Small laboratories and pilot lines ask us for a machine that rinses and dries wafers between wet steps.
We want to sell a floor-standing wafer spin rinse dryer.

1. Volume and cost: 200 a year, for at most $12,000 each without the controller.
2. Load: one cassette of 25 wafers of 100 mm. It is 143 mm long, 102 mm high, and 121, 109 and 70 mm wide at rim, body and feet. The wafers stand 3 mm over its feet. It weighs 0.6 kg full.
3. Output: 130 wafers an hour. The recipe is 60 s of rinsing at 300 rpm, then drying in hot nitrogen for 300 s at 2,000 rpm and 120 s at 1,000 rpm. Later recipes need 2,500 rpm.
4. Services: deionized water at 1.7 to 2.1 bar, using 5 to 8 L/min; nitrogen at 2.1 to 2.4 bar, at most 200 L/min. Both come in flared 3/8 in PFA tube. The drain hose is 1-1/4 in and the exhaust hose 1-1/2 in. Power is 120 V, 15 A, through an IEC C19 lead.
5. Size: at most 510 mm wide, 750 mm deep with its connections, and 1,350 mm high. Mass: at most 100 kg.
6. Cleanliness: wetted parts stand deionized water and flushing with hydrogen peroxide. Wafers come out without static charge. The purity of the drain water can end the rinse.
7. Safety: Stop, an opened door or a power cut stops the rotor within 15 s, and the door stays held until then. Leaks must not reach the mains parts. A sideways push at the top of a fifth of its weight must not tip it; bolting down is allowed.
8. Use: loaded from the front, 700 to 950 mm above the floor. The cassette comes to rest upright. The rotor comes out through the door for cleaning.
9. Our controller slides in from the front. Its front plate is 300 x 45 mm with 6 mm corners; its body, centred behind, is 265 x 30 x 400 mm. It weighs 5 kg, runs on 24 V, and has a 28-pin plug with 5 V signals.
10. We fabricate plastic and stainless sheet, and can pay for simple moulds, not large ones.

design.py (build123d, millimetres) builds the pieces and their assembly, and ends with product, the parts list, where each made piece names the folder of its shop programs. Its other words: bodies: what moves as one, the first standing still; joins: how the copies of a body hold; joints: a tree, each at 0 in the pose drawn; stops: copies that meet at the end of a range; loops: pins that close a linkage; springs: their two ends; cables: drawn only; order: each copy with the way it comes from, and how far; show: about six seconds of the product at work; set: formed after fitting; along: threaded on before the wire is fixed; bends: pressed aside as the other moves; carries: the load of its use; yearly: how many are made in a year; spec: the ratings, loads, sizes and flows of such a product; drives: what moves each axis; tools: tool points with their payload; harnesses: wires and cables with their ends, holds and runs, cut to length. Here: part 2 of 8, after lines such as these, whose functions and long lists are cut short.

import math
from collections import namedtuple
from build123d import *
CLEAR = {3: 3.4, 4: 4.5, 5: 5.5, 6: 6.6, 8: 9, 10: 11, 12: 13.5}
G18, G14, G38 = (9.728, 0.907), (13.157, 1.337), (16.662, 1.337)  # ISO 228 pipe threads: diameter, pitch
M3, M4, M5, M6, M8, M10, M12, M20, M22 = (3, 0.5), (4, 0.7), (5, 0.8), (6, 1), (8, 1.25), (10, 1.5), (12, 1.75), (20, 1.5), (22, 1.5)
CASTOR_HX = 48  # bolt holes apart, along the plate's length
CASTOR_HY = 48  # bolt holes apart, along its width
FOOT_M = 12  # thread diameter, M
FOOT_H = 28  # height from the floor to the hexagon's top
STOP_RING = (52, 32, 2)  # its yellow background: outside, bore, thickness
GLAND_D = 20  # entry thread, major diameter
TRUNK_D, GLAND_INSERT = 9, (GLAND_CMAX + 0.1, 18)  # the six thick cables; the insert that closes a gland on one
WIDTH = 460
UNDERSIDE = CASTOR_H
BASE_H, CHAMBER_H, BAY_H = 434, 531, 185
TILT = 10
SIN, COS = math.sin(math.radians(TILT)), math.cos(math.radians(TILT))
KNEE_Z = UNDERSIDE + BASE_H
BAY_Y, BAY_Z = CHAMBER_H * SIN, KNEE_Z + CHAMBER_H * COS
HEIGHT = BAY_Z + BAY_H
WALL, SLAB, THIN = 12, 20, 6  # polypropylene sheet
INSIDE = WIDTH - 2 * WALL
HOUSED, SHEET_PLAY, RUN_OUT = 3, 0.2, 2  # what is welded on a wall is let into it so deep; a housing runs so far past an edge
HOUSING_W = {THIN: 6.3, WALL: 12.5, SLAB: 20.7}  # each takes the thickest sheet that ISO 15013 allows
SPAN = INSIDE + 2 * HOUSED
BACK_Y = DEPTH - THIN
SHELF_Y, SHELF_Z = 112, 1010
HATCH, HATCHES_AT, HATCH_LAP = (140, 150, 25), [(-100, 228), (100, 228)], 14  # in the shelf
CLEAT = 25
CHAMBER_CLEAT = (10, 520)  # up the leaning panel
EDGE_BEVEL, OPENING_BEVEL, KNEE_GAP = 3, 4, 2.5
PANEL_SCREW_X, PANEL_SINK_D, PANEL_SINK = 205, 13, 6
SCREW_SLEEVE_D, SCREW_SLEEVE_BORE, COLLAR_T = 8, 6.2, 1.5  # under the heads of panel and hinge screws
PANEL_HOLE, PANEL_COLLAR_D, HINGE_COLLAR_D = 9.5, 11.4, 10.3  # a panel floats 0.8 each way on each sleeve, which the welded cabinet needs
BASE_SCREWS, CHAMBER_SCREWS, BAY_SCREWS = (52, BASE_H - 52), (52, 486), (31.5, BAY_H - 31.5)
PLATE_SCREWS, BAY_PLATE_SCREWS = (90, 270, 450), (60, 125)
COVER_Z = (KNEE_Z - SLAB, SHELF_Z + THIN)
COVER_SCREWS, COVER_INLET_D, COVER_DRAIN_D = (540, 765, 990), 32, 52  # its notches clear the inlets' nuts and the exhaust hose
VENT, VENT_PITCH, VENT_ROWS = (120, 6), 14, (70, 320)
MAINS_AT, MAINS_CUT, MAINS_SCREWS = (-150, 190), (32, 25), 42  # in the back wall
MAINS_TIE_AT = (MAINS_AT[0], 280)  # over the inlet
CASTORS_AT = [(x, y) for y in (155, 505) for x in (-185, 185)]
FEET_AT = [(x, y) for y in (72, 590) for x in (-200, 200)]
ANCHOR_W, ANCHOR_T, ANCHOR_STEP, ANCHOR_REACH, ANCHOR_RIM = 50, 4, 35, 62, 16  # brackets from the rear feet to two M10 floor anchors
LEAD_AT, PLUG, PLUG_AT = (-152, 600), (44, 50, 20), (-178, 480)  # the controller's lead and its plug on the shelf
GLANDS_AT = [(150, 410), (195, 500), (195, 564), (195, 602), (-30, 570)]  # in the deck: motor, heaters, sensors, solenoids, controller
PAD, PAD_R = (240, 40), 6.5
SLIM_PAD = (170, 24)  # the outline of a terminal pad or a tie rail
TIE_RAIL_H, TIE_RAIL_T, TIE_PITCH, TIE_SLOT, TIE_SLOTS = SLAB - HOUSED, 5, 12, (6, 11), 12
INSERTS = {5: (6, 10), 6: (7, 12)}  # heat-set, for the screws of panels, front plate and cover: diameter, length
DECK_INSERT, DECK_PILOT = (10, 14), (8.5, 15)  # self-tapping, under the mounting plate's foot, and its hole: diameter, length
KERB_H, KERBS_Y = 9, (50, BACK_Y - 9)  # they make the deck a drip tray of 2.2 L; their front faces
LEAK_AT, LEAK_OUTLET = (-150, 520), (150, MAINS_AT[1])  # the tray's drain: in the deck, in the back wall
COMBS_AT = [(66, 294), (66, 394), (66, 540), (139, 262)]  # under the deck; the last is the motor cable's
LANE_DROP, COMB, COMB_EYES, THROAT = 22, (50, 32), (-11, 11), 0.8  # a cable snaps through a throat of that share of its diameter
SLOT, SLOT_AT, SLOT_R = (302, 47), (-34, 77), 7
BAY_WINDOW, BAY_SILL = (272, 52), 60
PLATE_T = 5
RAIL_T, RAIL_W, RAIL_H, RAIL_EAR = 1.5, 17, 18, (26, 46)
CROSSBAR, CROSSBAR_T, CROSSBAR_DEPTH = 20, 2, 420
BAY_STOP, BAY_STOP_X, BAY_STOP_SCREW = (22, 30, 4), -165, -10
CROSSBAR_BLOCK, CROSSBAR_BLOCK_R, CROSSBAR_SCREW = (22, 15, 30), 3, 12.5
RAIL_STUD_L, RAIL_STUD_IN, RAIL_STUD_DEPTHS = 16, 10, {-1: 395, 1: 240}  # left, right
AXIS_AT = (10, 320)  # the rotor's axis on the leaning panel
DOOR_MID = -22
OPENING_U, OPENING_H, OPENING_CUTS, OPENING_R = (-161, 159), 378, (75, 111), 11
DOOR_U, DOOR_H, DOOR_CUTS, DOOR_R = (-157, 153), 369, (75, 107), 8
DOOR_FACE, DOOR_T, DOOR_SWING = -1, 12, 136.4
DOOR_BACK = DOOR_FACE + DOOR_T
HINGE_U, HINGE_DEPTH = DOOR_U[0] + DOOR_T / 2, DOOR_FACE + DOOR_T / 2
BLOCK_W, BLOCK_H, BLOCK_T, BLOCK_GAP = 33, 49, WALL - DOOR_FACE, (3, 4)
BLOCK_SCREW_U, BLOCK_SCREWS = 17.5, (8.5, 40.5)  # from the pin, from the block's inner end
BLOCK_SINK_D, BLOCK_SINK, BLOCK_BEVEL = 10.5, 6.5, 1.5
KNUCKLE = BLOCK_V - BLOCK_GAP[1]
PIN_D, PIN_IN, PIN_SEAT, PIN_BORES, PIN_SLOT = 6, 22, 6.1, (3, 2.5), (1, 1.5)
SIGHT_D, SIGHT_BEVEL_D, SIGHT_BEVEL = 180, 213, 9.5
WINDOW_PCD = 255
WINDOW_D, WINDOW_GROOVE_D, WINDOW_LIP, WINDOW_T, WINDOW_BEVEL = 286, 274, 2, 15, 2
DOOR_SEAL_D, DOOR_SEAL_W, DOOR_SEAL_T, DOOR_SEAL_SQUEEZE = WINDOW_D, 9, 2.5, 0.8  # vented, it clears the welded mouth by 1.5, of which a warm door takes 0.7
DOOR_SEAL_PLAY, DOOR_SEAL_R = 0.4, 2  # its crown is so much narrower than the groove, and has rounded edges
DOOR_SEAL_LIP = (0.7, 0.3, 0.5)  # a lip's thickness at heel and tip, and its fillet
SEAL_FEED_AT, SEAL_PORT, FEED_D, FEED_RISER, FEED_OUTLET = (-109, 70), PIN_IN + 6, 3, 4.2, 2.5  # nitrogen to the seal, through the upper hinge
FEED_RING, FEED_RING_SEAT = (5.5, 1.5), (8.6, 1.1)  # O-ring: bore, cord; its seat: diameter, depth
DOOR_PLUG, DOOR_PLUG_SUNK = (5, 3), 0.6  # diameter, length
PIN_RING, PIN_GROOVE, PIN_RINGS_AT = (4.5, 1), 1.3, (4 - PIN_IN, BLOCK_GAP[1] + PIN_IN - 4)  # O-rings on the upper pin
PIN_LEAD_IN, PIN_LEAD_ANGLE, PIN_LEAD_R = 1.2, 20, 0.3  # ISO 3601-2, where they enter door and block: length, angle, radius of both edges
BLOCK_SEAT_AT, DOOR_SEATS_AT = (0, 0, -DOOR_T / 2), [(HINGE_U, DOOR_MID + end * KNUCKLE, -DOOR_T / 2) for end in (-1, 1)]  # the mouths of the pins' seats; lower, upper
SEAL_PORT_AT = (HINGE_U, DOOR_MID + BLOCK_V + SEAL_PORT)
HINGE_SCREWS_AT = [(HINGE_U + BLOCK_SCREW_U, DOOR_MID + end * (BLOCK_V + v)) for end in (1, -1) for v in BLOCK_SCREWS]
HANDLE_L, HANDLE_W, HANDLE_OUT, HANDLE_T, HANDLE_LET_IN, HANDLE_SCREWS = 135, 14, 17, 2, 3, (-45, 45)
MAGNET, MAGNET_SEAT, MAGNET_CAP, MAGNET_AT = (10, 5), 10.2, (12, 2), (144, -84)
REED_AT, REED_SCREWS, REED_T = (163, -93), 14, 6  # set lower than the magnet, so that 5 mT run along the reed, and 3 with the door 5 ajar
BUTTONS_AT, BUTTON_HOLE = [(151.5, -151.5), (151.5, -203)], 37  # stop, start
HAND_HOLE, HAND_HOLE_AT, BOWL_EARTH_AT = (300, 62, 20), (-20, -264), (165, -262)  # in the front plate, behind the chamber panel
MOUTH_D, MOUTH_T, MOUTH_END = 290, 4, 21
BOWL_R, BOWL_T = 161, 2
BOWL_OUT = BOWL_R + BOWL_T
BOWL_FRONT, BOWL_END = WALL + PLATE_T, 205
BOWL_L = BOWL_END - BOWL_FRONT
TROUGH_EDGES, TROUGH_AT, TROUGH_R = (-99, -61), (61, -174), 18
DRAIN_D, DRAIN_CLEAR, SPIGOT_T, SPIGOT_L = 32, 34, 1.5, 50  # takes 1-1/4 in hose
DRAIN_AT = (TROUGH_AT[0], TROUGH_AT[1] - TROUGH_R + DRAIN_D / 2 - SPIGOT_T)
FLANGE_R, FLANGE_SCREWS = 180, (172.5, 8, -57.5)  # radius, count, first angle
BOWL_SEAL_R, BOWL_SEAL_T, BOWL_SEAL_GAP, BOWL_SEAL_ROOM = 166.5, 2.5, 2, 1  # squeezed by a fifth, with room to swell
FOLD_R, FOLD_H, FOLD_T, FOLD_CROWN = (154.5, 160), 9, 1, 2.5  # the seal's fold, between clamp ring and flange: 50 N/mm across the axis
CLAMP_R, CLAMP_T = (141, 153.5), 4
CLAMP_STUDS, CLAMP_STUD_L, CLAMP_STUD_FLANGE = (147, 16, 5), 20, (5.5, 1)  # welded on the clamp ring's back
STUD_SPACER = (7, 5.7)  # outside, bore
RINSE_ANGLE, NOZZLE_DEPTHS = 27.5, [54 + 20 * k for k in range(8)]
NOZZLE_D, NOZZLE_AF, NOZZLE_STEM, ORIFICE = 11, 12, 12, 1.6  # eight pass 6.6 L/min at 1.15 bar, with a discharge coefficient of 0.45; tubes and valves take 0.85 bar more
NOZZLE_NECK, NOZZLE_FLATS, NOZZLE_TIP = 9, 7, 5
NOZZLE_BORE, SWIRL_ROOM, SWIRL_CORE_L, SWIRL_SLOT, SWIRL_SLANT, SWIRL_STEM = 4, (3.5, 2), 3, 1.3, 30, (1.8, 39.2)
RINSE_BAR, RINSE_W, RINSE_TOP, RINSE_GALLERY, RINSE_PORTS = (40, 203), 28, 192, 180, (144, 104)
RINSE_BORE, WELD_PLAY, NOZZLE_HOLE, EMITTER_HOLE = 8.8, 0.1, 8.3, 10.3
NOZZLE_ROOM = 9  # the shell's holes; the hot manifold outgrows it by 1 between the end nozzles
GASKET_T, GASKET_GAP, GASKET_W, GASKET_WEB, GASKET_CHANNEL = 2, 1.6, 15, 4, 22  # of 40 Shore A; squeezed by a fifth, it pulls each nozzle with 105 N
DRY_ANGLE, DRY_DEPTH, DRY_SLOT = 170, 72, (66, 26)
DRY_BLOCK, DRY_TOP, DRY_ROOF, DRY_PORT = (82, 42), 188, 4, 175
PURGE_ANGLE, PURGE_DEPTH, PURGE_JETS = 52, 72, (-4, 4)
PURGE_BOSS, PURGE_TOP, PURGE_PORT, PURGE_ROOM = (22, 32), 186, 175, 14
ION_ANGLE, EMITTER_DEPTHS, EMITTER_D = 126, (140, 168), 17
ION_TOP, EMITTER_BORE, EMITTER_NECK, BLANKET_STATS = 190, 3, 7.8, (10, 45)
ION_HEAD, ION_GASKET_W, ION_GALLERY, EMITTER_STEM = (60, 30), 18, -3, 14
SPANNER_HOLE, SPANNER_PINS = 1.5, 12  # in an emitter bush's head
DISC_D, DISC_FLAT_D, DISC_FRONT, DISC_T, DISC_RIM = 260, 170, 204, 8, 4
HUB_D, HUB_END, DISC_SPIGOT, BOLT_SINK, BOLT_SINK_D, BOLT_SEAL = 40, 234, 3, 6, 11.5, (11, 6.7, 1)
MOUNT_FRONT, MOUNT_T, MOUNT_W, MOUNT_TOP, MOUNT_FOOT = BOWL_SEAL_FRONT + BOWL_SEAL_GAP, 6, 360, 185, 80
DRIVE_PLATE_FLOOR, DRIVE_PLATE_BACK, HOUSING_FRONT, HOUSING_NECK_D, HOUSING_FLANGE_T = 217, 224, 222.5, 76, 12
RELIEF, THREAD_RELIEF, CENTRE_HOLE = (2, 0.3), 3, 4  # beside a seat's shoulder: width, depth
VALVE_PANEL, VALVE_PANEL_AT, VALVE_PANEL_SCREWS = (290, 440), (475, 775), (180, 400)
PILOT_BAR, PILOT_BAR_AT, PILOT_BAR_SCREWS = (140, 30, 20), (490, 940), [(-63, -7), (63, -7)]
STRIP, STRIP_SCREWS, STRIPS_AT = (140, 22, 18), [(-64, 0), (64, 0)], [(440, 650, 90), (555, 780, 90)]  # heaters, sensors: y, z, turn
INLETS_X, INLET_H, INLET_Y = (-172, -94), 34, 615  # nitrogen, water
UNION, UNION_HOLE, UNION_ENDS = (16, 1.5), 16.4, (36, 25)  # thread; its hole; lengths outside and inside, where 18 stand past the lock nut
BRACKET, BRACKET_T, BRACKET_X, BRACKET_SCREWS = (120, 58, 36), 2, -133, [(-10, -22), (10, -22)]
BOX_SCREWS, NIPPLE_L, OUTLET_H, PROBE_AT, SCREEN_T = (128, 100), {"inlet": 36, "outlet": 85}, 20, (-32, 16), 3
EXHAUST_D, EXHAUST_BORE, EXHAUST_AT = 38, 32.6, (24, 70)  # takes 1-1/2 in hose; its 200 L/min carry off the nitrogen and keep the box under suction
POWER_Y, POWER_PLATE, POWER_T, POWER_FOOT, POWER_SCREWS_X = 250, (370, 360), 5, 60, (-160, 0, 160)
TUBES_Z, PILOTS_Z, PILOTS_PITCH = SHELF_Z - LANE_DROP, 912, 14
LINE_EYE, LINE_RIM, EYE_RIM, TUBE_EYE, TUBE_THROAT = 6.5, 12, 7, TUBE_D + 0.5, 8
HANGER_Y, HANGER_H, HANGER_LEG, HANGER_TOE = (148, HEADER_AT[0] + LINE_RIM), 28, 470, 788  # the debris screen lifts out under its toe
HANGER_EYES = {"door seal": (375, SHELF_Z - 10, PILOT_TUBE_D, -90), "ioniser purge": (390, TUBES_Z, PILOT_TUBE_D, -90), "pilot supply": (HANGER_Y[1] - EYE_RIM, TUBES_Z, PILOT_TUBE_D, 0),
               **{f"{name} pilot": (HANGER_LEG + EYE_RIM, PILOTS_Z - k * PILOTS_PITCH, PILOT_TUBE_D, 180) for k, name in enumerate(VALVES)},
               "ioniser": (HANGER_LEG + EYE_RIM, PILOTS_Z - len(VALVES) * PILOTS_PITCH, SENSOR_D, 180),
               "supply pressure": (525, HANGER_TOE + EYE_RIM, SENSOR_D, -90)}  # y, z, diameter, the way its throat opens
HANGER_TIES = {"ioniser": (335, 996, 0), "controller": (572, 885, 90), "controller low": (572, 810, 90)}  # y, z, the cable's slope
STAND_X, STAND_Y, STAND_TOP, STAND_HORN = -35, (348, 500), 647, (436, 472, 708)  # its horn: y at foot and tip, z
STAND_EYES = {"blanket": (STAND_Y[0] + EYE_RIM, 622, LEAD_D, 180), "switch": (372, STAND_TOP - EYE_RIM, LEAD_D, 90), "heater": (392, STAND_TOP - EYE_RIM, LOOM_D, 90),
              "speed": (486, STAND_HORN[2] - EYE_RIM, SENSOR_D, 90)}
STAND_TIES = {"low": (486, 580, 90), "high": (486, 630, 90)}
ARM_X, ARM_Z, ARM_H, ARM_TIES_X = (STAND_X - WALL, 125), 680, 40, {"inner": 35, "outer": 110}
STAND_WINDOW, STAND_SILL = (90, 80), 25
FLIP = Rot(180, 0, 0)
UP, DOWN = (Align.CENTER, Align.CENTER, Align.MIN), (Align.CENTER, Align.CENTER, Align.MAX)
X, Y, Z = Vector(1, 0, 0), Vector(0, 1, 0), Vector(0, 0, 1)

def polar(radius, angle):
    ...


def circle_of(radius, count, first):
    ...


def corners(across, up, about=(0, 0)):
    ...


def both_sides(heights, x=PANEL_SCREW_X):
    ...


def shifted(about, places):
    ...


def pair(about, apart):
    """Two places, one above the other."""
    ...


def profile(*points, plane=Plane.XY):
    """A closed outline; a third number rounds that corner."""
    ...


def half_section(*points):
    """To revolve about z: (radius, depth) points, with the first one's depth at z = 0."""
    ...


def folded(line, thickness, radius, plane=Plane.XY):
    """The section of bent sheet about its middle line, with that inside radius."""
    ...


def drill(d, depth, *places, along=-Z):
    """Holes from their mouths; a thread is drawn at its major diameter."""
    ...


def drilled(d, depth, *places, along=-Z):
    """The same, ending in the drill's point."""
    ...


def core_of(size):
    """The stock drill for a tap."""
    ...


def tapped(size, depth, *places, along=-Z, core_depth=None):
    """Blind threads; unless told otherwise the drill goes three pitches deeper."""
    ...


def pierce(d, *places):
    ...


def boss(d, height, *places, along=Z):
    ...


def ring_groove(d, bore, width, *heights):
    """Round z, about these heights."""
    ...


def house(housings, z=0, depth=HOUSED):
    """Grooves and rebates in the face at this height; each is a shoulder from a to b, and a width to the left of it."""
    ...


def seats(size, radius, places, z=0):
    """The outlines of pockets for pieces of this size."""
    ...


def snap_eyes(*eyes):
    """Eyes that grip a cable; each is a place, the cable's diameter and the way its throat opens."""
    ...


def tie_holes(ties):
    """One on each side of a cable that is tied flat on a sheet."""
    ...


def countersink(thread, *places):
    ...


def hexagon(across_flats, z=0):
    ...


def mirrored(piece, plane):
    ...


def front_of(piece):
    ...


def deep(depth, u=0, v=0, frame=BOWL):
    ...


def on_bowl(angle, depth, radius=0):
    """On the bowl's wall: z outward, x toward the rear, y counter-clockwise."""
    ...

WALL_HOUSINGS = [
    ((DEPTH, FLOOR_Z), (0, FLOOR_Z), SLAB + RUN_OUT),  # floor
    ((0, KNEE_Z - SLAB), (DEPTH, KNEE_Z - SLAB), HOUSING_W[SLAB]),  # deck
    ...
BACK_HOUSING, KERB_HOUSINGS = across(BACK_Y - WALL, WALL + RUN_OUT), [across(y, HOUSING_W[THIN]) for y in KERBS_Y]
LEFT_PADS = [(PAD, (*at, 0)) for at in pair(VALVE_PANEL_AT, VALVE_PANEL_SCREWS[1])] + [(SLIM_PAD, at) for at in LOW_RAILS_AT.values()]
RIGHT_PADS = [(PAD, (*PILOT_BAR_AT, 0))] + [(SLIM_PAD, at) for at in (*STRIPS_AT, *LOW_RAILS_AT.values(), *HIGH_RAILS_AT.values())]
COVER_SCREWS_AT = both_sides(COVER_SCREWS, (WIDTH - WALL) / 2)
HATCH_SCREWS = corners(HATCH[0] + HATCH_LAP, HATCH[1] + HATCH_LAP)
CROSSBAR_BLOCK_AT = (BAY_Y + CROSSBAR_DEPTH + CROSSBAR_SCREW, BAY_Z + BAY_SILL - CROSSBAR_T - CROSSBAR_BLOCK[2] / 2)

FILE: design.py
def wall_seats(pads):
    """For the pads and tie rails, the crossbar's block and the kerbs' ends."""
    with BuildSketch() as pockets:
        for size, (y, z, turn) in pads:
            add(seats(size[::-1] if turn else size, PAD_R, [(y, z)]))
    return (pockets.sketch, seats(CROSSBAR_BLOCK[1:], CROSSBAR_BLOCK_R, [CROSSBAR_BLOCK_AT]),
            seats((THIN, 2 * KERB_H + THIN), THIN / 2, [(y + HOUSING_W[THIN] / 2, KNEE_Z) for y in KERBS_Y]))


def side_wall(pads):
    """x runs to the rear, y up; its inner face is z = 0."""
    drop, (insert_d, insert_l) = WALL * math.tan(math.radians(TILT / 2)), INSERTS[5]
    screws = [(BACK_Y, z, -WALL / 2) for z in COVER_SCREWS]
    with BuildPart() as wall:
        extrude(profile((WALL, UNDERSIDE), (BACK_Y, UNDERSIDE), (BACK_Y, HEIGHT), (BAY_Y + WALL, HEIGHT), (BAY_Y + WALL, BAY_Z - drop), (WALL, KNEE_Z - drop)), WALL, dir=-Z)
        house(WALL_HOUSINGS)
        for outlines in wall_seats(pads):
            extrude(outlines, HOUSED, dir=-Z, mode=Mode.SUBTRACT)
        drilled(insert_d, insert_l + 5, *screws, along=-X)
    return wall.part


def make_left_wall():
    return side_wall(LEFT_PADS)


def make_right_wall():
    return mirrored(side_wall(RIGHT_PADS), Plane.XY)


def make_floor():
    with BuildPart() as floor:
        with Locations((0, (WALL + BACK_Y) / 2)):
            Box(SPAN, BACK_Y - WALL, SLAB, align=DOWN)
        house([BACK_HOUSING])
        pierce(6, *[p for at in CASTORS_AT for p in corners(CASTOR_HX, CASTOR_HY, at)])
        pierce(6, *[(x, POWER_Y - POWER_FOOT / 2) for x in POWER_SCREWS_X])
        pierce(FOOT_M, *FEET_AT)
    return floor.part


def make_anchor_bracket():
    """Clamped on a rear foot's hexagon, so that it rises with the foot; its toe is bolted to the floor behind the cabinet"""
    top, toe = ANCHOR_T / 2, ANCHOR_T / 2 - FOOT_H
    with BuildPart() as bracket:
        extrude(folded([(-ANCHOR_RIM, top), (ANCHOR_STEP, top), (ANCHOR_STEP, toe), (ANCHOR_REACH + ANCHOR_RIM, toe)], ANCHOR_T, ANCHOR_T, Plane.YZ), ANCHOR_W / 2, both=True)
        pierce(CLEAR[FOOT_M], (0, 0))
        pierce(CLEAR[10], (0, ANCHOR_REACH))
    return bracket.part


def comb_seats():
    return seats((COMB[0] + THIN, WALL), THIN / 2, COMBS_AT, -SLAB)


def slot_for(span, x, thickness):
    """Along y, for a sheet that stands to the right of this x."""
    return seats((thickness, span[1] - span[0] + THIN), THIN / 2, [(x + thickness / 2, sum(span) / 2)])


def make_deck():
    """Parts the wet chamber from the electrics"""
    with BuildPart() as deck:
        with Locations((0, (WALL + BACK_Y) / 2)):
            Box(SPAN, BACK_Y - WALL, SLAB, align=DOWN)
        chamfer(front_of(deck).edges().sort_by(Axis.Y)[0], EDGE_BEVEL)
        house(KERB_HOUSINGS)
        house([BACK_HOUSING], -SLAB)
        extrude(comb_seats(), HOUSED, dir=Z, mode=Mode.SUBTRACT)
        extrude(slot_for(STAND_Y, STAND_X, WALL), HOUSED, dir=-Z, mode=Mode.SUBTRACT)
        drilled(*DECK_PILOT, *MOUNT_SCREWS_AT)  # all blind, so that the deck stays tight
        tapped(M5, 15.3, *corners(*BOX_SCREWS, BOX_AT), *[(BRACKET_X + x, INLET_Y + y) for x, y in BRACKET_SCREWS], core_depth=17)
        pierce(GLAND_D, *GLANDS_AT)
        pierce(G14[0], LEAK_AT)
    return deck.part


def make_kerb():
    with BuildPart() as kerb:
        Box(SPAN, THIN, KERB_H + HOUSED, align=(Align.CENTER, Align.MIN, Align.MIN))
    return kerb.part


def make_shelf():
    """Keeps a hand in the controller bay off the heaters"""
    with BuildPart() as shelf:
        with Locations((0, (SHELF_Y + BACK_Y) / 2)):
            Box(SPAN, BACK_Y - SHELF_Y, THIN, align=UP)
        with BuildSketch():
            with Locations(*both_sides([SHELF_Y], INSIDE / 2)):
                RectangleRounded(2 * CLEAT + 6, 2 * CLEAT, 4)
            with Locations(*HATCHES_AT):
                RectangleRounded(*HATCH)
        extrude(amount=THIN, mode=Mode.SUBTRACT)
        extrude(slot_for(HANGER_Y, 0, THIN), HOUSED, dir=Z, mode=Mode.SUBTRACT)
        pierce(GLAND_D, LEAD_AT)
        pierce(M3[0], *[p for at in HATCHES_AT for p in shifted(at, HATCH_SCREWS)])
    return shelf.part


def make_shelf_hatch():
    """Under these lie the rinse manifold, the ioniser and the bowl's fittings"""
    with BuildPart() as hatch:
        with BuildSketch():
            RectangleRounded(HATCH[0] + 2 * HATCH_LAP, HATCH[1] + 2 * HATCH_LAP, HATCH_LAP / 2)
        extrude(amount=THIN)
        pierce(CLEAR[3], *HATCH_SCREWS)
    return hatch.part


def make_roof():
    with BuildPart() as roof:
        Box(SPAN, BACK_Y - BAY_Y - WALL, WALL, align=(Align.CENTER, Align.MAX, Align.MAX))
    return roof.part


def make_back_wall():
    """Closes the base; air enters at the lower slots and leaves at the upper"""
    with BuildPart() as wall:
        with BuildSketch():
            with Locations((0, -HOUSED)):
                Rectangle(SPAN, BASE_H - 2 * (SLAB - HOUSED), align=(Align.CENTER, Align.MIN))
            with Locations(*[(0, h) for h in VENT_ROWS]):
                with GridLocations(VENT[0] + 30, VENT_PITCH, 2, 5):
                    SlotOverall(*VENT, mode=Mode.SUBTRACT)
            with Locations(MAINS_AT):
                RectangleRounded(*MAINS_CUT, 3, mode=Mode.SUBTRACT)
        extrude(amount=WALL)
        pierce(3, *[(MAINS_AT[0] + side * MAINS_SCREWS / 2, MAINS_AT[1]) for side in (-1, 1)])
        pierce(UNION_HOLE, LEAK_OUTLET)
        pierce(M4[0], MAINS_TIE_AT)
    return wall.part


def cleat(span, panel_screws, plate_screws=(), plate_hole=M5[0]):
    """A bar along y, welded in the right wall's rebate behind a panel; turned over, it serves the left wall"""
    with BuildPart() as bar:
        with Locations((HOUSED / 2, sum(span) / 2)):
            Box(INSIDE - 2 * PANEL_SCREW_X + HOUSED, span[1] - span[0], CLEAT, align=DOWN)
        pierce(INSERTS[6][0], *[(0, h) for h in panel_screws])
        if plate_screws:
            pierce(plate_hole, *[(0, h) for h in plate_screws])
    return bar.part


def make_base_cleat():
    return cleat((SLAB, BASE_H - SLAB), BASE_SCREWS)


def make_chamber_cleat():
    return cleat(CHAMBER_CLEAT, CHAMBER_SCREWS, PLATE_SCREWS, INSERTS[5][0])


def make_bay_cleat():
    return cleat((0, BAY_H - WALL), BAY_SCREWS, BAY_PLATE_SCREWS)


def pad(thread, holes, size=PAD):
    """Welded in a pocket of a side wall, so that no screw goes through the wall"""
    with BuildPart() as strip:
        with BuildSketch(Plane.XY.offset(-HOUSED)):
            RectangleRounded(*size, PAD_R)
        extrude(amount=HOUSED + WALL)
        pierce(thread, *holes)
    return strip.part


def make_valve_pad():
    return pad(5, both_sides([0], VALVE_PANEL_SCREWS[0] / 2))


def make_pilot_pad():
    return pad(4, PILOT_BAR_SCREWS)


def make_terminal_pad():
    return pad(4, STRIP_SCREWS, SLIM_PAD)


TIE_ROOM = ((TIE_PITCH * TIE_SLOTS / 2, -SLIM_PAD[1]), (TIE_PITCH * TIE_SLOTS / 2, SLIM_PAD[1]), TIE_PITCH * TIE_SLOTS)


def make_tie_rail():
    """A bridge whose feet are welded in a wall's pocket; a tie goes round a cable and the bar between two slots"""
    with BuildPart() as bridge:
        with BuildSketch(Plane.XY.offset(-HOUSED)):
            RectangleRounded(*SLIM_PAD, PAD_R)
            with GridLocations(TIE_PITCH, 1, TIE_SLOTS, 1):
                SlotOverall(TIE_SLOT[1], TIE_SLOT[0], rotation=90, mode=Mode.SUBTRACT)
        extrude(amount=SLAB)
        house([TIE_ROOM], -HOUSED, SLAB - TIE_RAIL_T)
    return bridge.part


def make_cable_comb():
    """Welded in a slot under the deck; the power cables snap into its eyes"""
    with BuildPart() as comb:
        with BuildSketch():
            with Locations((0, HOUSED)):
                Rectangle(COMB[0], COMB[1] + HOUSED, align=(Align.CENTER, Align.MAX))
            add(snap_eyes(*[(x, -LANE_DROP, TRUNK_D, -90) for x in COMB_EYES]), mode=Mode.SUBTRACT)
        extrude(amount=WALL / 2, both=True)
    return comb.part


def over_bowl(depth, u=0):
    """Where a tube crosses the bowl at this depth."""
    return deep(depth, u, (TUBES_Z - deep(depth).position.Z) / COS).position


def make_tube_hanger():
    """Welded in a slot under the shelf; the bowl's three tubes, seven hoses and two cables snap into it, and two cables are tied on it. x runs to the rear, y up"""
    (front, rear), top, low = HANGER_Y, SHELF_Z + HOUSED, SHELF_Z - HANGER_H
    with BuildPart() as hanger:
        with BuildSketch():
            add(profile((front, top), (front, low, 6), (HANGER_LEG, low, 30), (HANGER_LEG, HANGER_TOE, LINE_RIM), (rear, HANGER_TOE, LINE_RIM), (rear, top)))
            add(snap_eyes(*HANGER_EYES.values()), mode=Mode.SUBTRACT)
            with Locations(*[(over_bowl(depth).Y, TUBES_Z) for depth in (*RINSE_PORTS, PURGE_DEPTH)]):
                Circle(TUBE_EYE / 2, mode=Mode.SUBTRACT)
                Rectangle(TUBE_THROAT, LANE_DROP, align=(Align.CENTER, Align.MAX), mode=Mode.SUBTRACT)
        extrude(amount=THIN)
        pierce(LINE_EYE, *tie_holes(HANGER_TIES))
    return hanger.part


def make_wire_stand():
    """Welded in a slot of the deck; it holds the heaters' leads in front and the sensors' cables behind, over the drip tray and clear of the cam"""
    (front, rear), foot, (horn_foot, horn, top) = STAND_Y, KNEE_Z - HOUSED, STAND_HORN
    with BuildPart() as stand:
        with BuildSketch():
            add(profile((front, foot), (rear, foot), (rear, top, EYE_RIM), (horn, top, EYE_RIM), (horn_foot, STAND_TOP, LINE_RIM), (front, STAND_TOP, LINE_RIM)))
            with Locations((sum(STAND_Y) / 2, KNEE_Z + STAND_SILL)):
                RectangleRounded(*STAND_WINDOW, LINE_RIM, align=(Align.CENTER, Align.MIN), mode=Mode.SUBTRACT)
            add(snap_eyes(*STAND_EYES.values()), mode=Mode.SUBTRACT)
        extrude(amount=WALL)
        pierce(LINE_EYE, *tie_holes(STAND_TIES))
    return stand.part


ARM_HOUSING = ((STAND_X + WALL, -ARM_H), (STAND_X + WALL, ARM_H), HOUSING_W[WALL])


def make_tie_arm():
    """Housed and welded on the wire stand's rear edge; it carries the cables of probe and speed sensor past cam and lever"""
    with BuildPart() as arm:
        with BuildSketch():
            with Locations((sum(ARM_X) / 2, 0)):
                RectangleRounded(ARM_X[1] - ARM_X[0], ARM_H, EYE_RIM)
        extrude(amount=-WALL)
        house([ARM_HOUSING])
        pierce(LINE_EYE, *[(x, k * TIE_PITCH) for x in ARM_TIES_X.values() for k in (-1, 0, 1)])
    return arm.part


def sink_panel_screws(heights):
    with Locations(*both_sides(heights)):
        CounterBoreHole(PANEL_HOLE / 2, PANEL_SINK_D / 2, PANEL_SINK + COLLAR_T)


def screw_sleeve(length, collar_d):
    """Takes a screw's preload off the plastic"""
    with BuildPart() as sleeve:
        Cylinder(SCREW_SLEEVE_D / 2 - 0.05, length, align=DOWN)
        boss(collar_d, COLLAR_T, (0, 0), along=-Z)
        Hole(SCREW_SLEEVE_BORE / 2)
    return sleeve.part


def make_panel_sleeve():
    return screw_sleeve(WALL - PANEL_SINK, PANEL_COLLAR_D)


def make_base_panel():
    with BuildPart() as panel:
        Box(WIDTH, BASE_H - KNEE_GAP, WALL, align=(Align.CENTER, Align.MIN, Align.MAX))
        chamfer(front_of(panel).edges().sort_by(Axis.Y)[:3], EDGE_BEVEL)
        sink_panel_screws(BASE_SCREWS)
    return panel.part


def door_outline(span, height, cuts, radius, plane=Plane.XY):
    """A rectangle with both right corners cut off at 45 degrees."""
    (left, right), top, bottom = span, DOOR_MID + height / 2, DOOR_MID - height / 2
    points = [(left, bottom), (right - cuts[1], bottom), (right, bottom + cuts[1]), (right, top - cuts[0]), (right - cuts[0], top), (left, top)]
    return profile(*[(*p, radius) for p in points], plane=plane)


def make_chamber_panel():
    with BuildPart() as panel:
        Box(WIDTH, CHAMBER_H, WALL, align=(Align.CENTER, Align.MIN, Align.MAX))
        chamfer(front_of(panel).edges().filter_by(Axis.Y), EDGE_BEVEL)
        extrude(door_outline(OPENING_U, OPENING_H, OPENING_CUTS, OPENING_R, Plane((*AXIS_AT, 0))), WALL, dir=-Z, mode=Mode.SUBTRACT)
        with Locations(AXIS_AT):
            pierce(BUTTON_HOLE, *BUTTONS_AT)
        chamfer([e for w in front_of(panel).inner_wires() for e in w.edges()], OPENING_BEVEL)
        sink_panel_screws(CHAMBER_SCREWS)
    return panel.part


def make_stop_ring():
    """Yellow polypropylene, welded on the chamber panel round its rim; the emergency stop's head passes through it"""
    return tube(*STOP_RING, UP)


def make_controller_panel():
    seam = 0.8
    with BuildPart() as panel:
        with Locations((0, seam)):
            Box(WIDTH, BAY_H - seam, WALL, align=(Align.CENTER, Align.MIN, Align.MAX))
        chamfer(front_of(panel).edges().sort_by(Axis.Y)[1:], EDGE_BEVEL)
        with BuildSketch():
            with Locations(SLOT_AT):
                RectangleRounded(*SLOT, SLOT_R)
        extrude(amount=-WALL, mode=Mode.SUBTRACT)
        chamfer(front_of(panel).inner_wires()[0].edges(), OPENING_BEVEL)
        sink_panel_screws(BAY_SCREWS)
    return panel.part

def make_rear_cover():
    """Seen from behind; inlets, drain and exhaust lie in notches of its lower edge, so that it lifts clear with all four connected, and leaves sideways between the cabinet and the rising exhaust hose"""
    with BuildPart() as cover:
        with Locations((0, sum(COVER_Z) / 2)):
            Box(WIDTH, COVER_Z[1] - COVER_Z[0], THIN, align=UP)
        with BuildSketch():
            with Locations((0, COVER_Z[1] - VENT_ROWS[0])):
                with GridLocations(VENT[0] + 30, VENT_PITCH, 2, 5):
                    SlotOverall(*VENT)
            with Locations(*[(-x, COVER_Z[0]) for x in INLETS_X]):
                SlotCenterToCenter(2 * (SLAB + INLET_H), COVER_INLET_D, rotation=90)
            with Locations((EXHAUST_AT[0] / 2 - BOX_AT[0], COVER_Z[0])):
                RectangleRounded(EXHAUST_AT[0] + COVER_DRAIN_D, 2 * (SLAB + THIN + EXHAUST_AT[1]) + COVER_DRAIN_D, COVER_DRAIN_D / 2)
        extrude(amount=THIN, mode=Mode.SUBTRACT)
        pierce(CLEAR[5], *COVER_SCREWS_AT)
    return cover.part


# ================================================================ controller bay: a welded stainless frame
def make_bay_plate():
    with BuildPart() as plate:
        with BuildSketch():
            Rectangle(INSIDE - 2, BAY_H - WALL - 1, align=(Align.CENTER, Align.MIN))
            with Locations((SLOT_AT[0], BAY_SILL)):
                Rectangle(*BAY_WINDOW, align=(Align.CENTER, Align.MIN), mode=Mode.SUBTRACT)
        extrude(amount=-PLATE_T)
        pierce(CLEAR[6], *both_sides(BAY_SCREWS))
        countersink(5, *both_sides(BAY_PLATE_SCREWS))
    return plate.part


def rail(side, end):
    """An angle that the controller slides on, with its heel on z; its tall ear is welded in the plate's window."""
    half, length = RAIL_T / 2, end - WALL
    with BuildPart() as angle:
        extrude(folded([(-side * half, RAIL_EAR[1]), (-side * half, half), (-side * RAIL_W, half)], RAIL_T, RAIL_T), length, dir=-Z)
        with Locations((0, RAIL_H, -RAIL_EAR[0])):
            Box(RAIL_W, RAIL_EAR[1], length, align=(Align.CENTER, Align.MIN, Align.MAX), mode=Mode.SUBTRACT)
        drill(M4[0], RAIL_T, (-side * RAIL_STUD_IN, 0, WALL - RAIL_STUD_DEPTHS[side]), along=Y)
    return angle.part


def make_left_rail():
    return rail(-1, CROSSBAR_DEPTH - BAY_STOP[2])


def make_right_rail():
    return rail(1, CROSSBAR_DEPTH + CROSSBAR)


def make_crossbar():
    """Along z; x runs to the rear."""
    half = CROSSBAR_T / 2
    with BuildPart() as bar:
        extrude(folded([(half, -CROSSBAR), (half, -half), (CROSSBAR, -half)], CROSSBAR_T, CROSSBAR_T), INSIDE / 2 - 1, both=True)
        drill(CLEAR[4], CROSSBAR_T, *[(CROSSBAR_SCREW, 0, side * (INSIDE - CROSSBAR_BLOCK[0]) / 2) for side in (-1, 1)], along=-Y)
        drill(CLEAR[4], CROSSBAR_T, (0, BAY_STOP_SCREW, BAY_STOP_X), along=X)
    return bar.part


def make_crossbar_block():
    """Stands on z in a wall's pocket; the crossbar lies on its upper edge."""
    out, width, height = CROSSBAR_BLOCK
    with BuildPart() as block:
        with BuildSketch(Plane.XY.offset(-HOUSED)):
            RectangleRounded(width, height, CROSSBAR_BLOCK_R)
        extrude(amount=HOUSED + out)
        tapped(M4, 13, (0, height / 2, out / 2), along=-Y)
    return block.part


def make_bay_stop():
    with BuildPart() as stop:
        Box(*BAY_STOP, align=UP)
        fillet(stop.edges().filter_by(Axis.Z), 1.5)
        pierce(4, (0, BAY_STOP_SCREW))
    return stop.part


# ================================================================ door
def door_leaf():
    """The door before it is drilled."""
    with BuildPart() as leaf:
        extrude(door_outline((DOOR_U[0] - 20, DOOR_U[1]), DOOR_H, DOOR_CUTS, DOOR_R), DOOR_T, dir=-Z)
        chamfer(front_of(leaf).edges(), OPENING_BEVEL)
        split(bisect_by=Plane.YZ.offset(HINGE_U))
        boss(DOOR_T, 2 * KNUCKLE, (HINGE_U, DOOR_MID - KNUCKLE, -DOOR_T / 2), along=Y)  # round about the pins
        with BuildSketch():
            with Locations(*[(DOOR_U[0], DOOR_MID + end * DOOR_H / 2) for end in (-1, 1)]):
                RectangleRounded(2 * (BLOCK_W + BLOCK_GAP[0]), 2 * (BLOCK_H + BLOCK_GAP[1]), 3.5)
            with Locations((DOOR_U[1], 0)):
                RectangleRounded(2 * HANDLE_LET_IN, HANDLE_L + 6, 2.6)
        extrude(amount=-DOOR_T, mode=Mode.SUBTRACT)
        revolve(half_section((0, 0), (SIGHT_BEVEL_D / 2, 0), (SIGHT_D / 2, SIGHT_BEVEL), (SIGHT_D / 2, DOOR_T), (0, DOOR_T)), Axis.Z, mode=Mode.SUBTRACT)
    return leaf.part


def lead_ring_in(mouth, along):
    """A cone with rounded edges at the mouth of a pin's seat; it is wider than the O-ring, and squeezes it as it goes in."""
    bore, rim, beyond = PIN_SEAT / 2, PIN_SEAT / 2 + PIN_LEAD_IN * math.tan(math.radians(PIN_LEAD_ANGLE)), 1
    with BuildPart() as funnel:
        revolve(half_section((rim, 0, PIN_LEAD_R), (bore, PIN_LEAD_IN, PIN_LEAD_R), (bore, PIN_LEAD_IN + beyond), (0, PIN_LEAD_IN + beyond),
                             (0, -beyond), (rim + beyond, -beyond), (rim + beyond, 0)), Axis.Z)
    with Locations(Plane(Vector(mouth), z_dir=along).location * FLIP):
        add(funnel.part, mode=Mode.SUBTRACT)


def make_door():
    middle = -DOOR_T / 2
    lower, upper = DOOR_SEATS_AT
    with BuildPart() as door:
        add(door_leaf())
        pierce(CLEAR[4], *circle_of(WINDOW_PCD / 2, 4, 45))
        tapped(M4, 12, *[(DOOR_U[1] - HANDLE_LET_IN, v, middle) for v in HANDLE_SCREWS], along=-X)
        drill(MAGNET_SEAT, MAGNET[1] + MAGNET_CAP[1], (*MAGNET_AT, -DOOR_T), along=Z)
        drill(*MAGNET_CAP, (*MAGNET_AT, -DOOR_T), along=Z)
        drilled(PIN_SEAT, PIN_IN - 0.4, lower, along=Y)  # the door stands on this pin's tip
        drilled(PIN_SEAT, PIN_IN - 0.4, upper, along=-Y)  # and this pin stands in the door
        lead_ring_in(upper, -Y)
        drilled(FEED_RISER, upper[1] - SEAL_FEED_AT[1], upper, along=-Y)  # nitrogen to the seal
        drilled(DOOR_PLUG[0], SEAL_FEED_AT[0] - DOOR_U[0] + 0.4, (DOOR_U[0], SEAL_FEED_AT[1], middle), along=X)
        drilled(FEED_D, DOOR_T / 2, (*SEAL_FEED_AT, -DOOR_T), along=Z)
    return door.part


def make_door_plug():
    """Welded in the mouth of the door's cross drilling; it ends short of the riser"""
    with BuildPart() as plug:
        boss(*DOOR_PLUG, (0, 0), along=-Z)
    return plug.part


def make_magnet_cap():
    """Welded flush in the door's back; it shuts the magnet in and keeps it dry"""
    with BuildPart() as cap:
        boss(*MAGNET_CAP, (0, 0))
    return cap.part


def hinge_block(end):
    """About its pin; end is 1 for the upper block and -1 for the lower."""
    left, seat = -DOOR_T / 2, BLOCK_SEAT_AT
    with BuildPart() as block:
        extrude(profile((left, 0), (left + BLOCK_W, 0, 3), (left + BLOCK_W, end * BLOCK_H), (left, end * BLOCK_H, DOOR_R)), BLOCK_T, dir=-Z)
        chamfer(front_of(block).edges(), BLOCK_BEVEL)
        with Locations(*[(BLOCK_SCREW_U, end * v) for v in BLOCK_SCREWS]):
            CounterBoreHole(SCREW_SLEEVE_D / 2, BLOCK_SINK_D / 2, BLOCK_SINK + COLLAR_T)
        if end > 0:  # nitrogen comes in from the front plate and leaves by the pin
            drilled(PIN_SEAT, PIN_IN + 0.6, seat, along=Y)  # its end keeps the door from lifting
            lead_ring_in(seat, Y)
            drilled(FEED_D, SEAL_PORT + 2, seat, along=Y)
            drilled(FEED_D, BLOCK_T - DOOR_T / 2 + 2, (0, SEAL_PORT, -BLOCK_T), along=Z)
            drill(*FEED_RING_SEAT, (0, SEAL_PORT, -BLOCK_T), along=Z)
        else:
            drill(M6[0], PIN_IN + 3, seat, along=-Y)
            drill(core_of(M6), BLOCK_H, seat, along=-Y)  # a screwdriver reaches the pin from below
    return block.part


def make_upper_hinge_block():
    return hinge_block(1)


def make_lower_hinge_block():
    return hinge_block(-1)


def make_hinge_sleeve():
    return screw_sleeve(BLOCK_T - BLOCK_SINK, HINGE_COLLAR_D)


def hinge_pin():
    """z = 0 is its block's end."""
    with Locations((0, 0, -PIN_IN)):
        add(pin(PIN_D, 2 * PIN_IN + BLOCK_GAP[1], 0.6))


def make_upper_hinge_pin():
    """Hollow; it is shut in between door and block, with an O-ring in each"""
    with BuildPart() as hollow:
        hinge_pin()
        ring_groove(2 * PIN_D, PIN_RING[0], PIN_GROOVE, *PIN_RINGS_AT)
        drilled(PIN_BORES[0], PIN_IN + BLOCK_GAP[1] / 2, (0, 0, -PIN_IN), along=Z)
        Hole(PIN_BORES[1] / 2)
    return hollow.part


def make_lower_hinge_pin():
    """M6 in its block, and slotted, to set the door's height"""
    with BuildPart() as screw:
        hinge_pin()
        with Locations((0, 0, -PIN_IN)):
            Box(PIN_SLOT[0], PIN_D, PIN_SLOT[1], align=UP, mode=Mode.SUBTRACT)
    return screw.part


def make_handle():
    """z = 0 is the door's face, x = 0 the floor of the recess in its edge."""
    half = HANDLE_T / 2
    with BuildPart() as handle:
        extrude(folded([(half, 1 - DOOR_T), (half, HANDLE_OUT - half), (HANDLE_T - HANDLE_W, HANDLE_OUT - half)], HANDLE_T, HANDLE_T, Plane.XZ), HANDLE_L / 2, both=True)
        fillet(handle.edges().filter_by(Axis.Z).group_by(Axis.X)[0], 4)
        drill(CLEAR[4], HANDLE_T, *[(0, v, -DOOR_T / 2) for v in HANDLE_SCREWS], along=X)
    return handle.part


def make_window():
    """The seal's groove has both its walls in this piece, so that the gas finds no joint and loads no screw"""
    feed, rim, floor, middle = Vector(SEAL_FEED_AT), WINDOW_D / 2, WINDOW_GROOVE_D / 2, WINDOW_LIP + DOOR_SEAL_W / 2
    with BuildPart() as window:
        revolve(half_section((0, 0), (rim, 0), (rim, WINDOW_T - WINDOW_BEVEL), (rim - WINDOW_BEVEL, WINDOW_T), (0, WINDOW_T)), Axis.Z)
        ring_groove(MOUTH_D, WINDOW_GROOVE_D, DOOR_SEAL_W, -middle)
        tapped(M4, 9.5, *circle_of(WINDOW_PCD / 2, 4, 45))
        drill(*FEED_RING_SEAT, feed)
        drilled(FEED_D, middle + 2, feed)
        drill(FEED_OUTLET, floor + 1 - feed.length, feed - Z * middle, along=feed)
    return window.part


def make_door_seal():
    """A channel that is open inward, as moulded, before the window's groove bends its lips in. Nitrogen drives its crown against the mouth ring;
    only the lips touch the groove's walls, so that its own tension draws it back when it is vented."""
    root, crown = WINDOW_GROOVE_D / 2, DOOR_SEAL_D / 2
    heel, width, spread = crown - DOOR_SEAL_T, DOOR_SEAL_W + DOOR_SEAL_SQUEEZE, (DOOR_SEAL_SQUEEZE + DOOR_SEAL_PLAY) / 2
    heel_t, tip_t, heel_r = DOOR_SEAL_LIP
    with BuildPart() as seal:
        revolve(half_section((root, 0), (root, tip_t), (heel, spread + heel_t, heel_r), (heel, width / 2), (crown, width / 2), (crown, spread, DOOR_SEAL_R), (heel, spread)), Axis.Z)
        mirror(about=Plane.XY.offset(-width / 2))
    return seal.part


# ================================================================ bowl: 316L, TIG welded and electropolished
def make_front_plate():
    with BuildPart() as plate:
        with Locations((0, sum(CHAMBER_CLEAT) / 2)):
            Box(INSIDE - 2, CHAMBER_CLEAT[1] - CHAMBER_CLEAT[0], PLATE_T, align=DOWN)
        pierce(CLEAR[6], *both_sides(CHAMBER_SCREWS))
        countersink(5, *both_sides(PLATE_SCREWS))
        with Locations(AXIS_AT):
            pierce(MOUTH_D + 2 * MOUTH_T + WELD_PLAY, (0, 0))
            pierce(22.3, *BUTTONS_AT)  # IEC 60947-5-1, with its notch
            with Locations(*BUTTONS_AT):
                Box(3.2, 24.1 - 22.3 / 2, PLATE_T, align=(Align.CENTER, Align.MIN, Align.MAX), mode=Mode.SUBTRACT)
            pierce(6, *HINGE_SCREWS_AT)
            pierce(5, SEAL_PORT_AT, BOWL_EARTH_AT)
            pierce(3, *[(REED_AT[0], REED_AT[1] + end * REED_SCREWS / 2) for end in (-1, 1)])
        with BuildSketch():  # to reach buttons, door switch and earth lug
            with Locations(*shifted(AXIS_AT, [HAND_HOLE_AT])):
                RectangleRounded(*HAND_HOLE)
        extrude(amount=-PLATE_T, mode=Mode.SUBTRACT)
    return plate.part


def tube(d, bore, length, align=DOWN, edge=0):
    with BuildPart() as ring:
        Cylinder(d / 2, length, align=align)
        Hole(bore / 2)
        if edge:
            chamfer(ring.edges().filter_by(GeomType.CIRCLE), edge)
    return ring.part


def make_mouth_ring():
    return tube(MOUTH_D + 2 * MOUTH_T, MOUTH_D, MOUTH_END - DOOR_BACK)


def make_bowl_shell():
    """Rolled, and open along the trough."""
    with BuildPart() as shell:
        with BuildSketch(Plane.XZ.rotated((0, 0, TROUGH_EDGES[1]))):
            with Locations((BOWL_R, 0)):
                Rectangle(BOWL_T, BOWL_L, align=(Align.MIN, Align.MAX))
        revolve(axis=Axis.Z, revolution_arc=360 + TROUGH_EDGES[0] - TROUGH_EDGES[1])
        for angle, d, holes in ((RINSE_ANGLE, NOZZLE_ROOM, [(x, 0) for x in NOZZLE_DEPTHS]), (ION_ANGLE, EMITTER_HOLE, [(x, 0) for x in EMITTER_DEPTHS]),
                                (PURGE_ANGLE, 3, [(PURGE_DEPTH, y) for y in PURGE_JETS])):
            with Locations(on_bowl(angle, -BOWL_FRONT, BOWL_OUT + 1)):
                drill(d, 3 * BOWL_T, *holes)
        with BuildSketch(on_bowl(DRY_ANGLE, DRY_DEPTH - BOWL_FRONT, BOWL_R)):
            RectangleRounded(*DRY_SLOT, 6)
        extrude(amount=2 * BOWL_T, both=True, mode=Mode.SUBTRACT)
    return shell.part


def trough_line():
    """The trough's middle line: it falls from the shell's left edge to a round sump, and rises upright to the right edge."""
    left, right, sump = Vector(polar(BOWL_OUT, TROUGH_EDGES[0])), Vector(polar(BOWL_OUT, TROUGH_EDGES[1])), Vector(TROUGH_AT)
    fall = (sump - left).normalized().rotate(Axis.Z, -math.degrees(math.asin(TROUGH_R / (sump - left).length)))
    start, end = left + fall.cross(Z) * BOWL_T / 2, right + X * BOWL_T / 2
    return [start, start + fall * ((end.X - start.X) / fall.X), end]


def make_trough():
    with BuildPart() as trough:
        extrude(folded(trough_line(), BOWL_T, TROUGH_R), BOWL_L, dir=-Z)
    return trough.part


def flange_outline(bore_radius, drain_hole, screw_hole):
    """A ring with a lobe that closes the trough's end."""
    start, knee, end = trough_line()
    lobe = profile((start.X - 20, start.Y), (knee.X + 8, knee.Y - 12, TROUGH_R + 8), (end.X + 8, end.Y))
    with BuildSketch() as outline:
        Circle(FLANGE_R)
        add(lobe)
        Circle(bore_radius, mode=Mode.SUBTRACT)
        with Locations(DRAIN_AT):
            Circle(drain_hole / 2, mode=Mode.SUBTRACT)
        with Locations(*circle_of(*FLANGE_SCREWS)):
            Circle(screw_hole / 2, mode=Mode.SUBTRACT)
    return outline.sketch


def make_bowl_flange():
    with BuildPart() as flange:
        extrude(flange_outline(BOWL_R, DRAIN_D + WELD_PLAY, 5), PLATE_T, dir=-Z)
    return flange.part


def make_bowl_seal():
    """Fluoroelastomer, as moulded, before it is squeezed at rim and bore. Its thin fold lets the drive plate float, and stands into the bowl, so that it holds no water."""
    (inner, outer), t, r = FOLD_R, FOLD_T, FOLD_CROWN
    with BuildPart() as seal:
        revolve(half_section((CLAMP_R[0], 0), (inner, 0, t / 2), (inner, -FOLD_H, r), (outer, -FOLD_H, r), (outer, 0, t / 2), (BOWL_SEAL_R, 0), (BOWL_SEAL_R, BOWL_SEAL_T),
                             (outer - t, BOWL_SEAL_T, t), (outer - t, t - FOLD_H, r - t), (inner + t, t - FOLD_H, r - t), (inner + t, BOWL_SEAL_T, t), (CLAMP_R[0], BOWL_SEAL_T)), Axis.Z)
        pierce(STUD_SPACER[0] + SHEET_PLAY, *circle_of(*CLAMP_STUDS))
    return seal.part


def make_flange_spacer():
    """Lies round the bowl seal, so that the flange screws clamp metal"""
    with BuildPart() as spacer:
        extrude(flange_outline(BOWL_SEAL_R + BOWL_SEAL_ROOM, DRAIN_CLEAR, CLEAR[5]), BOWL_SEAL_GAP, dir=-Z)
    return spacer.part


def make_stud_spacer():
    """Does the same round each of the clamp ring's studs"""
    return tube(*STUD_SPACER, BOWL_SEAL_GAP)


def make_drain_spigot():
    with BuildPart() as spigot:
        add(tube(DRAIN_D, DRAIN_D - 2 * SPIGOT_T, SPIGOT_L))
        chamfer(spigot.edges().group_by(Axis.Z)[0].sort_by(SortBy.LENGTH)[-1], 0.8)  # lead-in for the hose
    return spigot.part


def saddle(length, width, radius, top, middle=0):
    """A block that sits on the bowl, whose axis is x."""
    with Locations((middle, 0, top)):
        Box(length, width, top - radius + 5, align=DOWN)
    drill(2 * radius, length, (middle - length / 2, 0, 0), along=X)


def make_rinse_manifold():
    """Water and purge nitrogen enter at its side; it stands on the shell either side of the gasket's channel"""
    length = RINSE_BAR[1] - RINSE_BAR[0]
    with BuildPart() as bar:
        saddle(length, RINSE_W, BOWL_OUT, RINSE_TOP, sum(RINSE_BAR) / 2)
        with Locations((sum(RINSE_BAR) / 2, 0, BOWL_OUT + GASKET_GAP)):
            Box(length, GASKET_CHANNEL, 2 * GASKET_T, align=DOWN, mode=Mode.SUBTRACT)
        drilled(RINSE_BORE, length - 7, (RINSE_BAR[0], 0, RINSE_GALLERY), along=X)
        drill(G18[0], 9.5, (RINSE_BAR[0], 0, RINSE_GALLERY), along=X)
        tapped(M8, NOZZLE_STEM, *[(x, 0, BOWL_OUT) for x in NOZZLE_DEPTHS], along=Z)
        tapped(G14, 9, *[(x, RINSE_W / 2, RINSE_GALLERY) for x in RINSE_PORTS], along=-Y, core_depth=11.5)
    return bar.part


def gasket(width, d, holes):
    """A ring round each hole, with webs between, on the bowl, whose axis is x; as cut, before it is squeezed"""
    with BuildPart() as strip:
        with BuildSketch():
            with Locations(((holes[0] + holes[-1]) / 2, 0)):
                Rectangle(holes[-1] - holes[0], GASKET_WEB)
            with Locations(*[(x, 0) for x in holes]):
                Circle(width / 2)
                Circle(d / 2, mode=Mode.SUBTRACT)
        extrude(amount=FLANGE_R)
        with Locations(Plane.YZ):
            add(tube(2 * (BOWL_OUT + GASKET_T), 2 * BOWL_OUT, BOWL_END, UP), mode=Mode.INTERSECT)
    return strip.part


def make_manifold_gasket():
    return gasket(GASKET_W, NOZZLE_HOLE, NOZZLE_DEPTHS)


def make_ioniser_gasket():
    return gasket(ION_GASKET_W, EMITTER_HOLE, EMITTER_DEPTHS)


def make_nozzle():
    """Screwed from inside the bowl into the manifold, which it draws onto the gasket; it sprays toward -z."""
    seat, tip = NOZZLE_NECK + NOZZLE_FLATS, NOZZLE_NECK + NOZZLE_FLATS + NOZZLE_TIP
    with BuildPart() as nozzle:
        revolve(half_section((NOZZLE_D / 2, 0), (NOZZLE_D / 2, seat), (3, tip), (0, tip), (0, -NOZZLE_STEM),
                             (M8[0] / 2 - 0.8, -NOZZLE_STEM), (M8[0] / 2, 0.8 - NOZZLE_STEM), (M8[0] / 2, 0)), Axis.Z)
        extrude(hexagon(NOZZLE_AF, -NOZZLE_NECK), NOZZLE_FLATS, dir=-Z)
        drill(NOZZLE_BORE, NOZZLE_STEM + seat, (0, 0, NOZZLE_STEM))
        drilled(*SWIRL_ROOM, (0, 0, -seat))
        Hole(ORIFICE / 2)
    return nozzle.part


def make_swirl_core():
    """Pressed into the nozzle; its two slanted slots spin the water, which leaves as a cone. Its stem ends at the gallery's far wall, which keeps it in, and pulls it out for cleaning"""
    with BuildPart() as core:
        boss(*SWIRL_STEM, (0, 0))
        add(pin(NOZZLE_BORE + 0.08, SWIRL_CORE_L, 0.15))
        with PolarLocations(NOZZLE_BORE / 2, 2):
            with Locations(Pos(0, 0, SWIRL_CORE_L / 2) * Rot(SWIRL_SLANT, 0, 0)):
                Box(2 * SWIRL_SLOT, SWIRL_SLOT, 3 * SWIRL_CORE_L, mode=Mode.SUBTRACT)
    return core.part


def make_drying_manifold():
    """A plenum over the slot in the shell."""
    with BuildPart() as block:
        saddle(*DRY_BLOCK, BOWL_OUT, DRY_TOP)
        with BuildSketch(Plane.XY.offset(DRY_TOP - DRY_ROOF)):
            RectangleRounded(*DRY_SLOT, 6)
        extrude(amount=BOWL_R - DRY_TOP, mode=Mode.SUBTRACT)
        drill(G14[0], DRY_BLOCK[1] / 2, (0, 0, DRY_PORT), along=Y)
    return block.part


def make_purge_boss():
    with BuildPart() as block:
        saddle(*PURGE_BOSS, BOWL_OUT, PURGE_TOP)
        drill(PURGE_ROOM, PURGE_TOP - BOWL_R - 3, (0, 0, BOWL_R), along=Z)
        tapped(G14, 9, (0, PURGE_BOSS[1] / 2, PURGE_PORT), along=-Y)
    return block.part


def make_emitter_bush():
    """Draws the ioniser onto its gasket, and insulates its needle; a pin spanner turns it."""
    with BuildPart() as bush:
        Cylinder(EMITTER_D / 2, 2, align=DOWN)
        chamfer(bush.edges().sort_by(Axis.Z)[0], 1)
        add(pin(M10[0], EMITTER_STEM, 1))
        ring_groove(EMITTER_D, EMITTER_NECK, THREAD_RELIEF, THREAD_RELIEF / 2)
        Hole(EMITTER_BORE / 2)
        pierce(SPANNER_HOLE, *pair((0, 0), SPANNER_PINS))
    return bush.part


def make_clamp_ring():
    """Its face in the bowl is plain; studs on its back draw it onto the seal."""
    return tube(2 * CLAMP_R[1], 2 * CLAMP_R[0], CLAMP_T)


DISH = [(CLAMP_R[0], MOUNT_FRONT), (DISC_D / 2, DRIVE_PLATE_FLOOR), (HUB_D / 2 + 1, DRIVE_PLATE_FLOOR), (HUB_D / 2 + 1, HOUSING_FRONT),
        *[((HOUSING_NECK_D + WELD_PLAY) / 2, depth) for depth in (HOUSING_FRONT, DRIVE_PLATE_BACK)]]


def make_drive_plate():
    """The bowl's back, dished behind the rotor; a recess centres the seal housing."""
    with BuildPart() as plate:
        revolve(half_section(*DISH, (CLAMP_R[1], DRIVE_PLATE_BACK), (CLAMP_R[1], MOUNT_FRONT)), Axis.Z)
        pierce(CLEAR[4], *circle_of(*CLAMP_STUDS))
    return plate.part
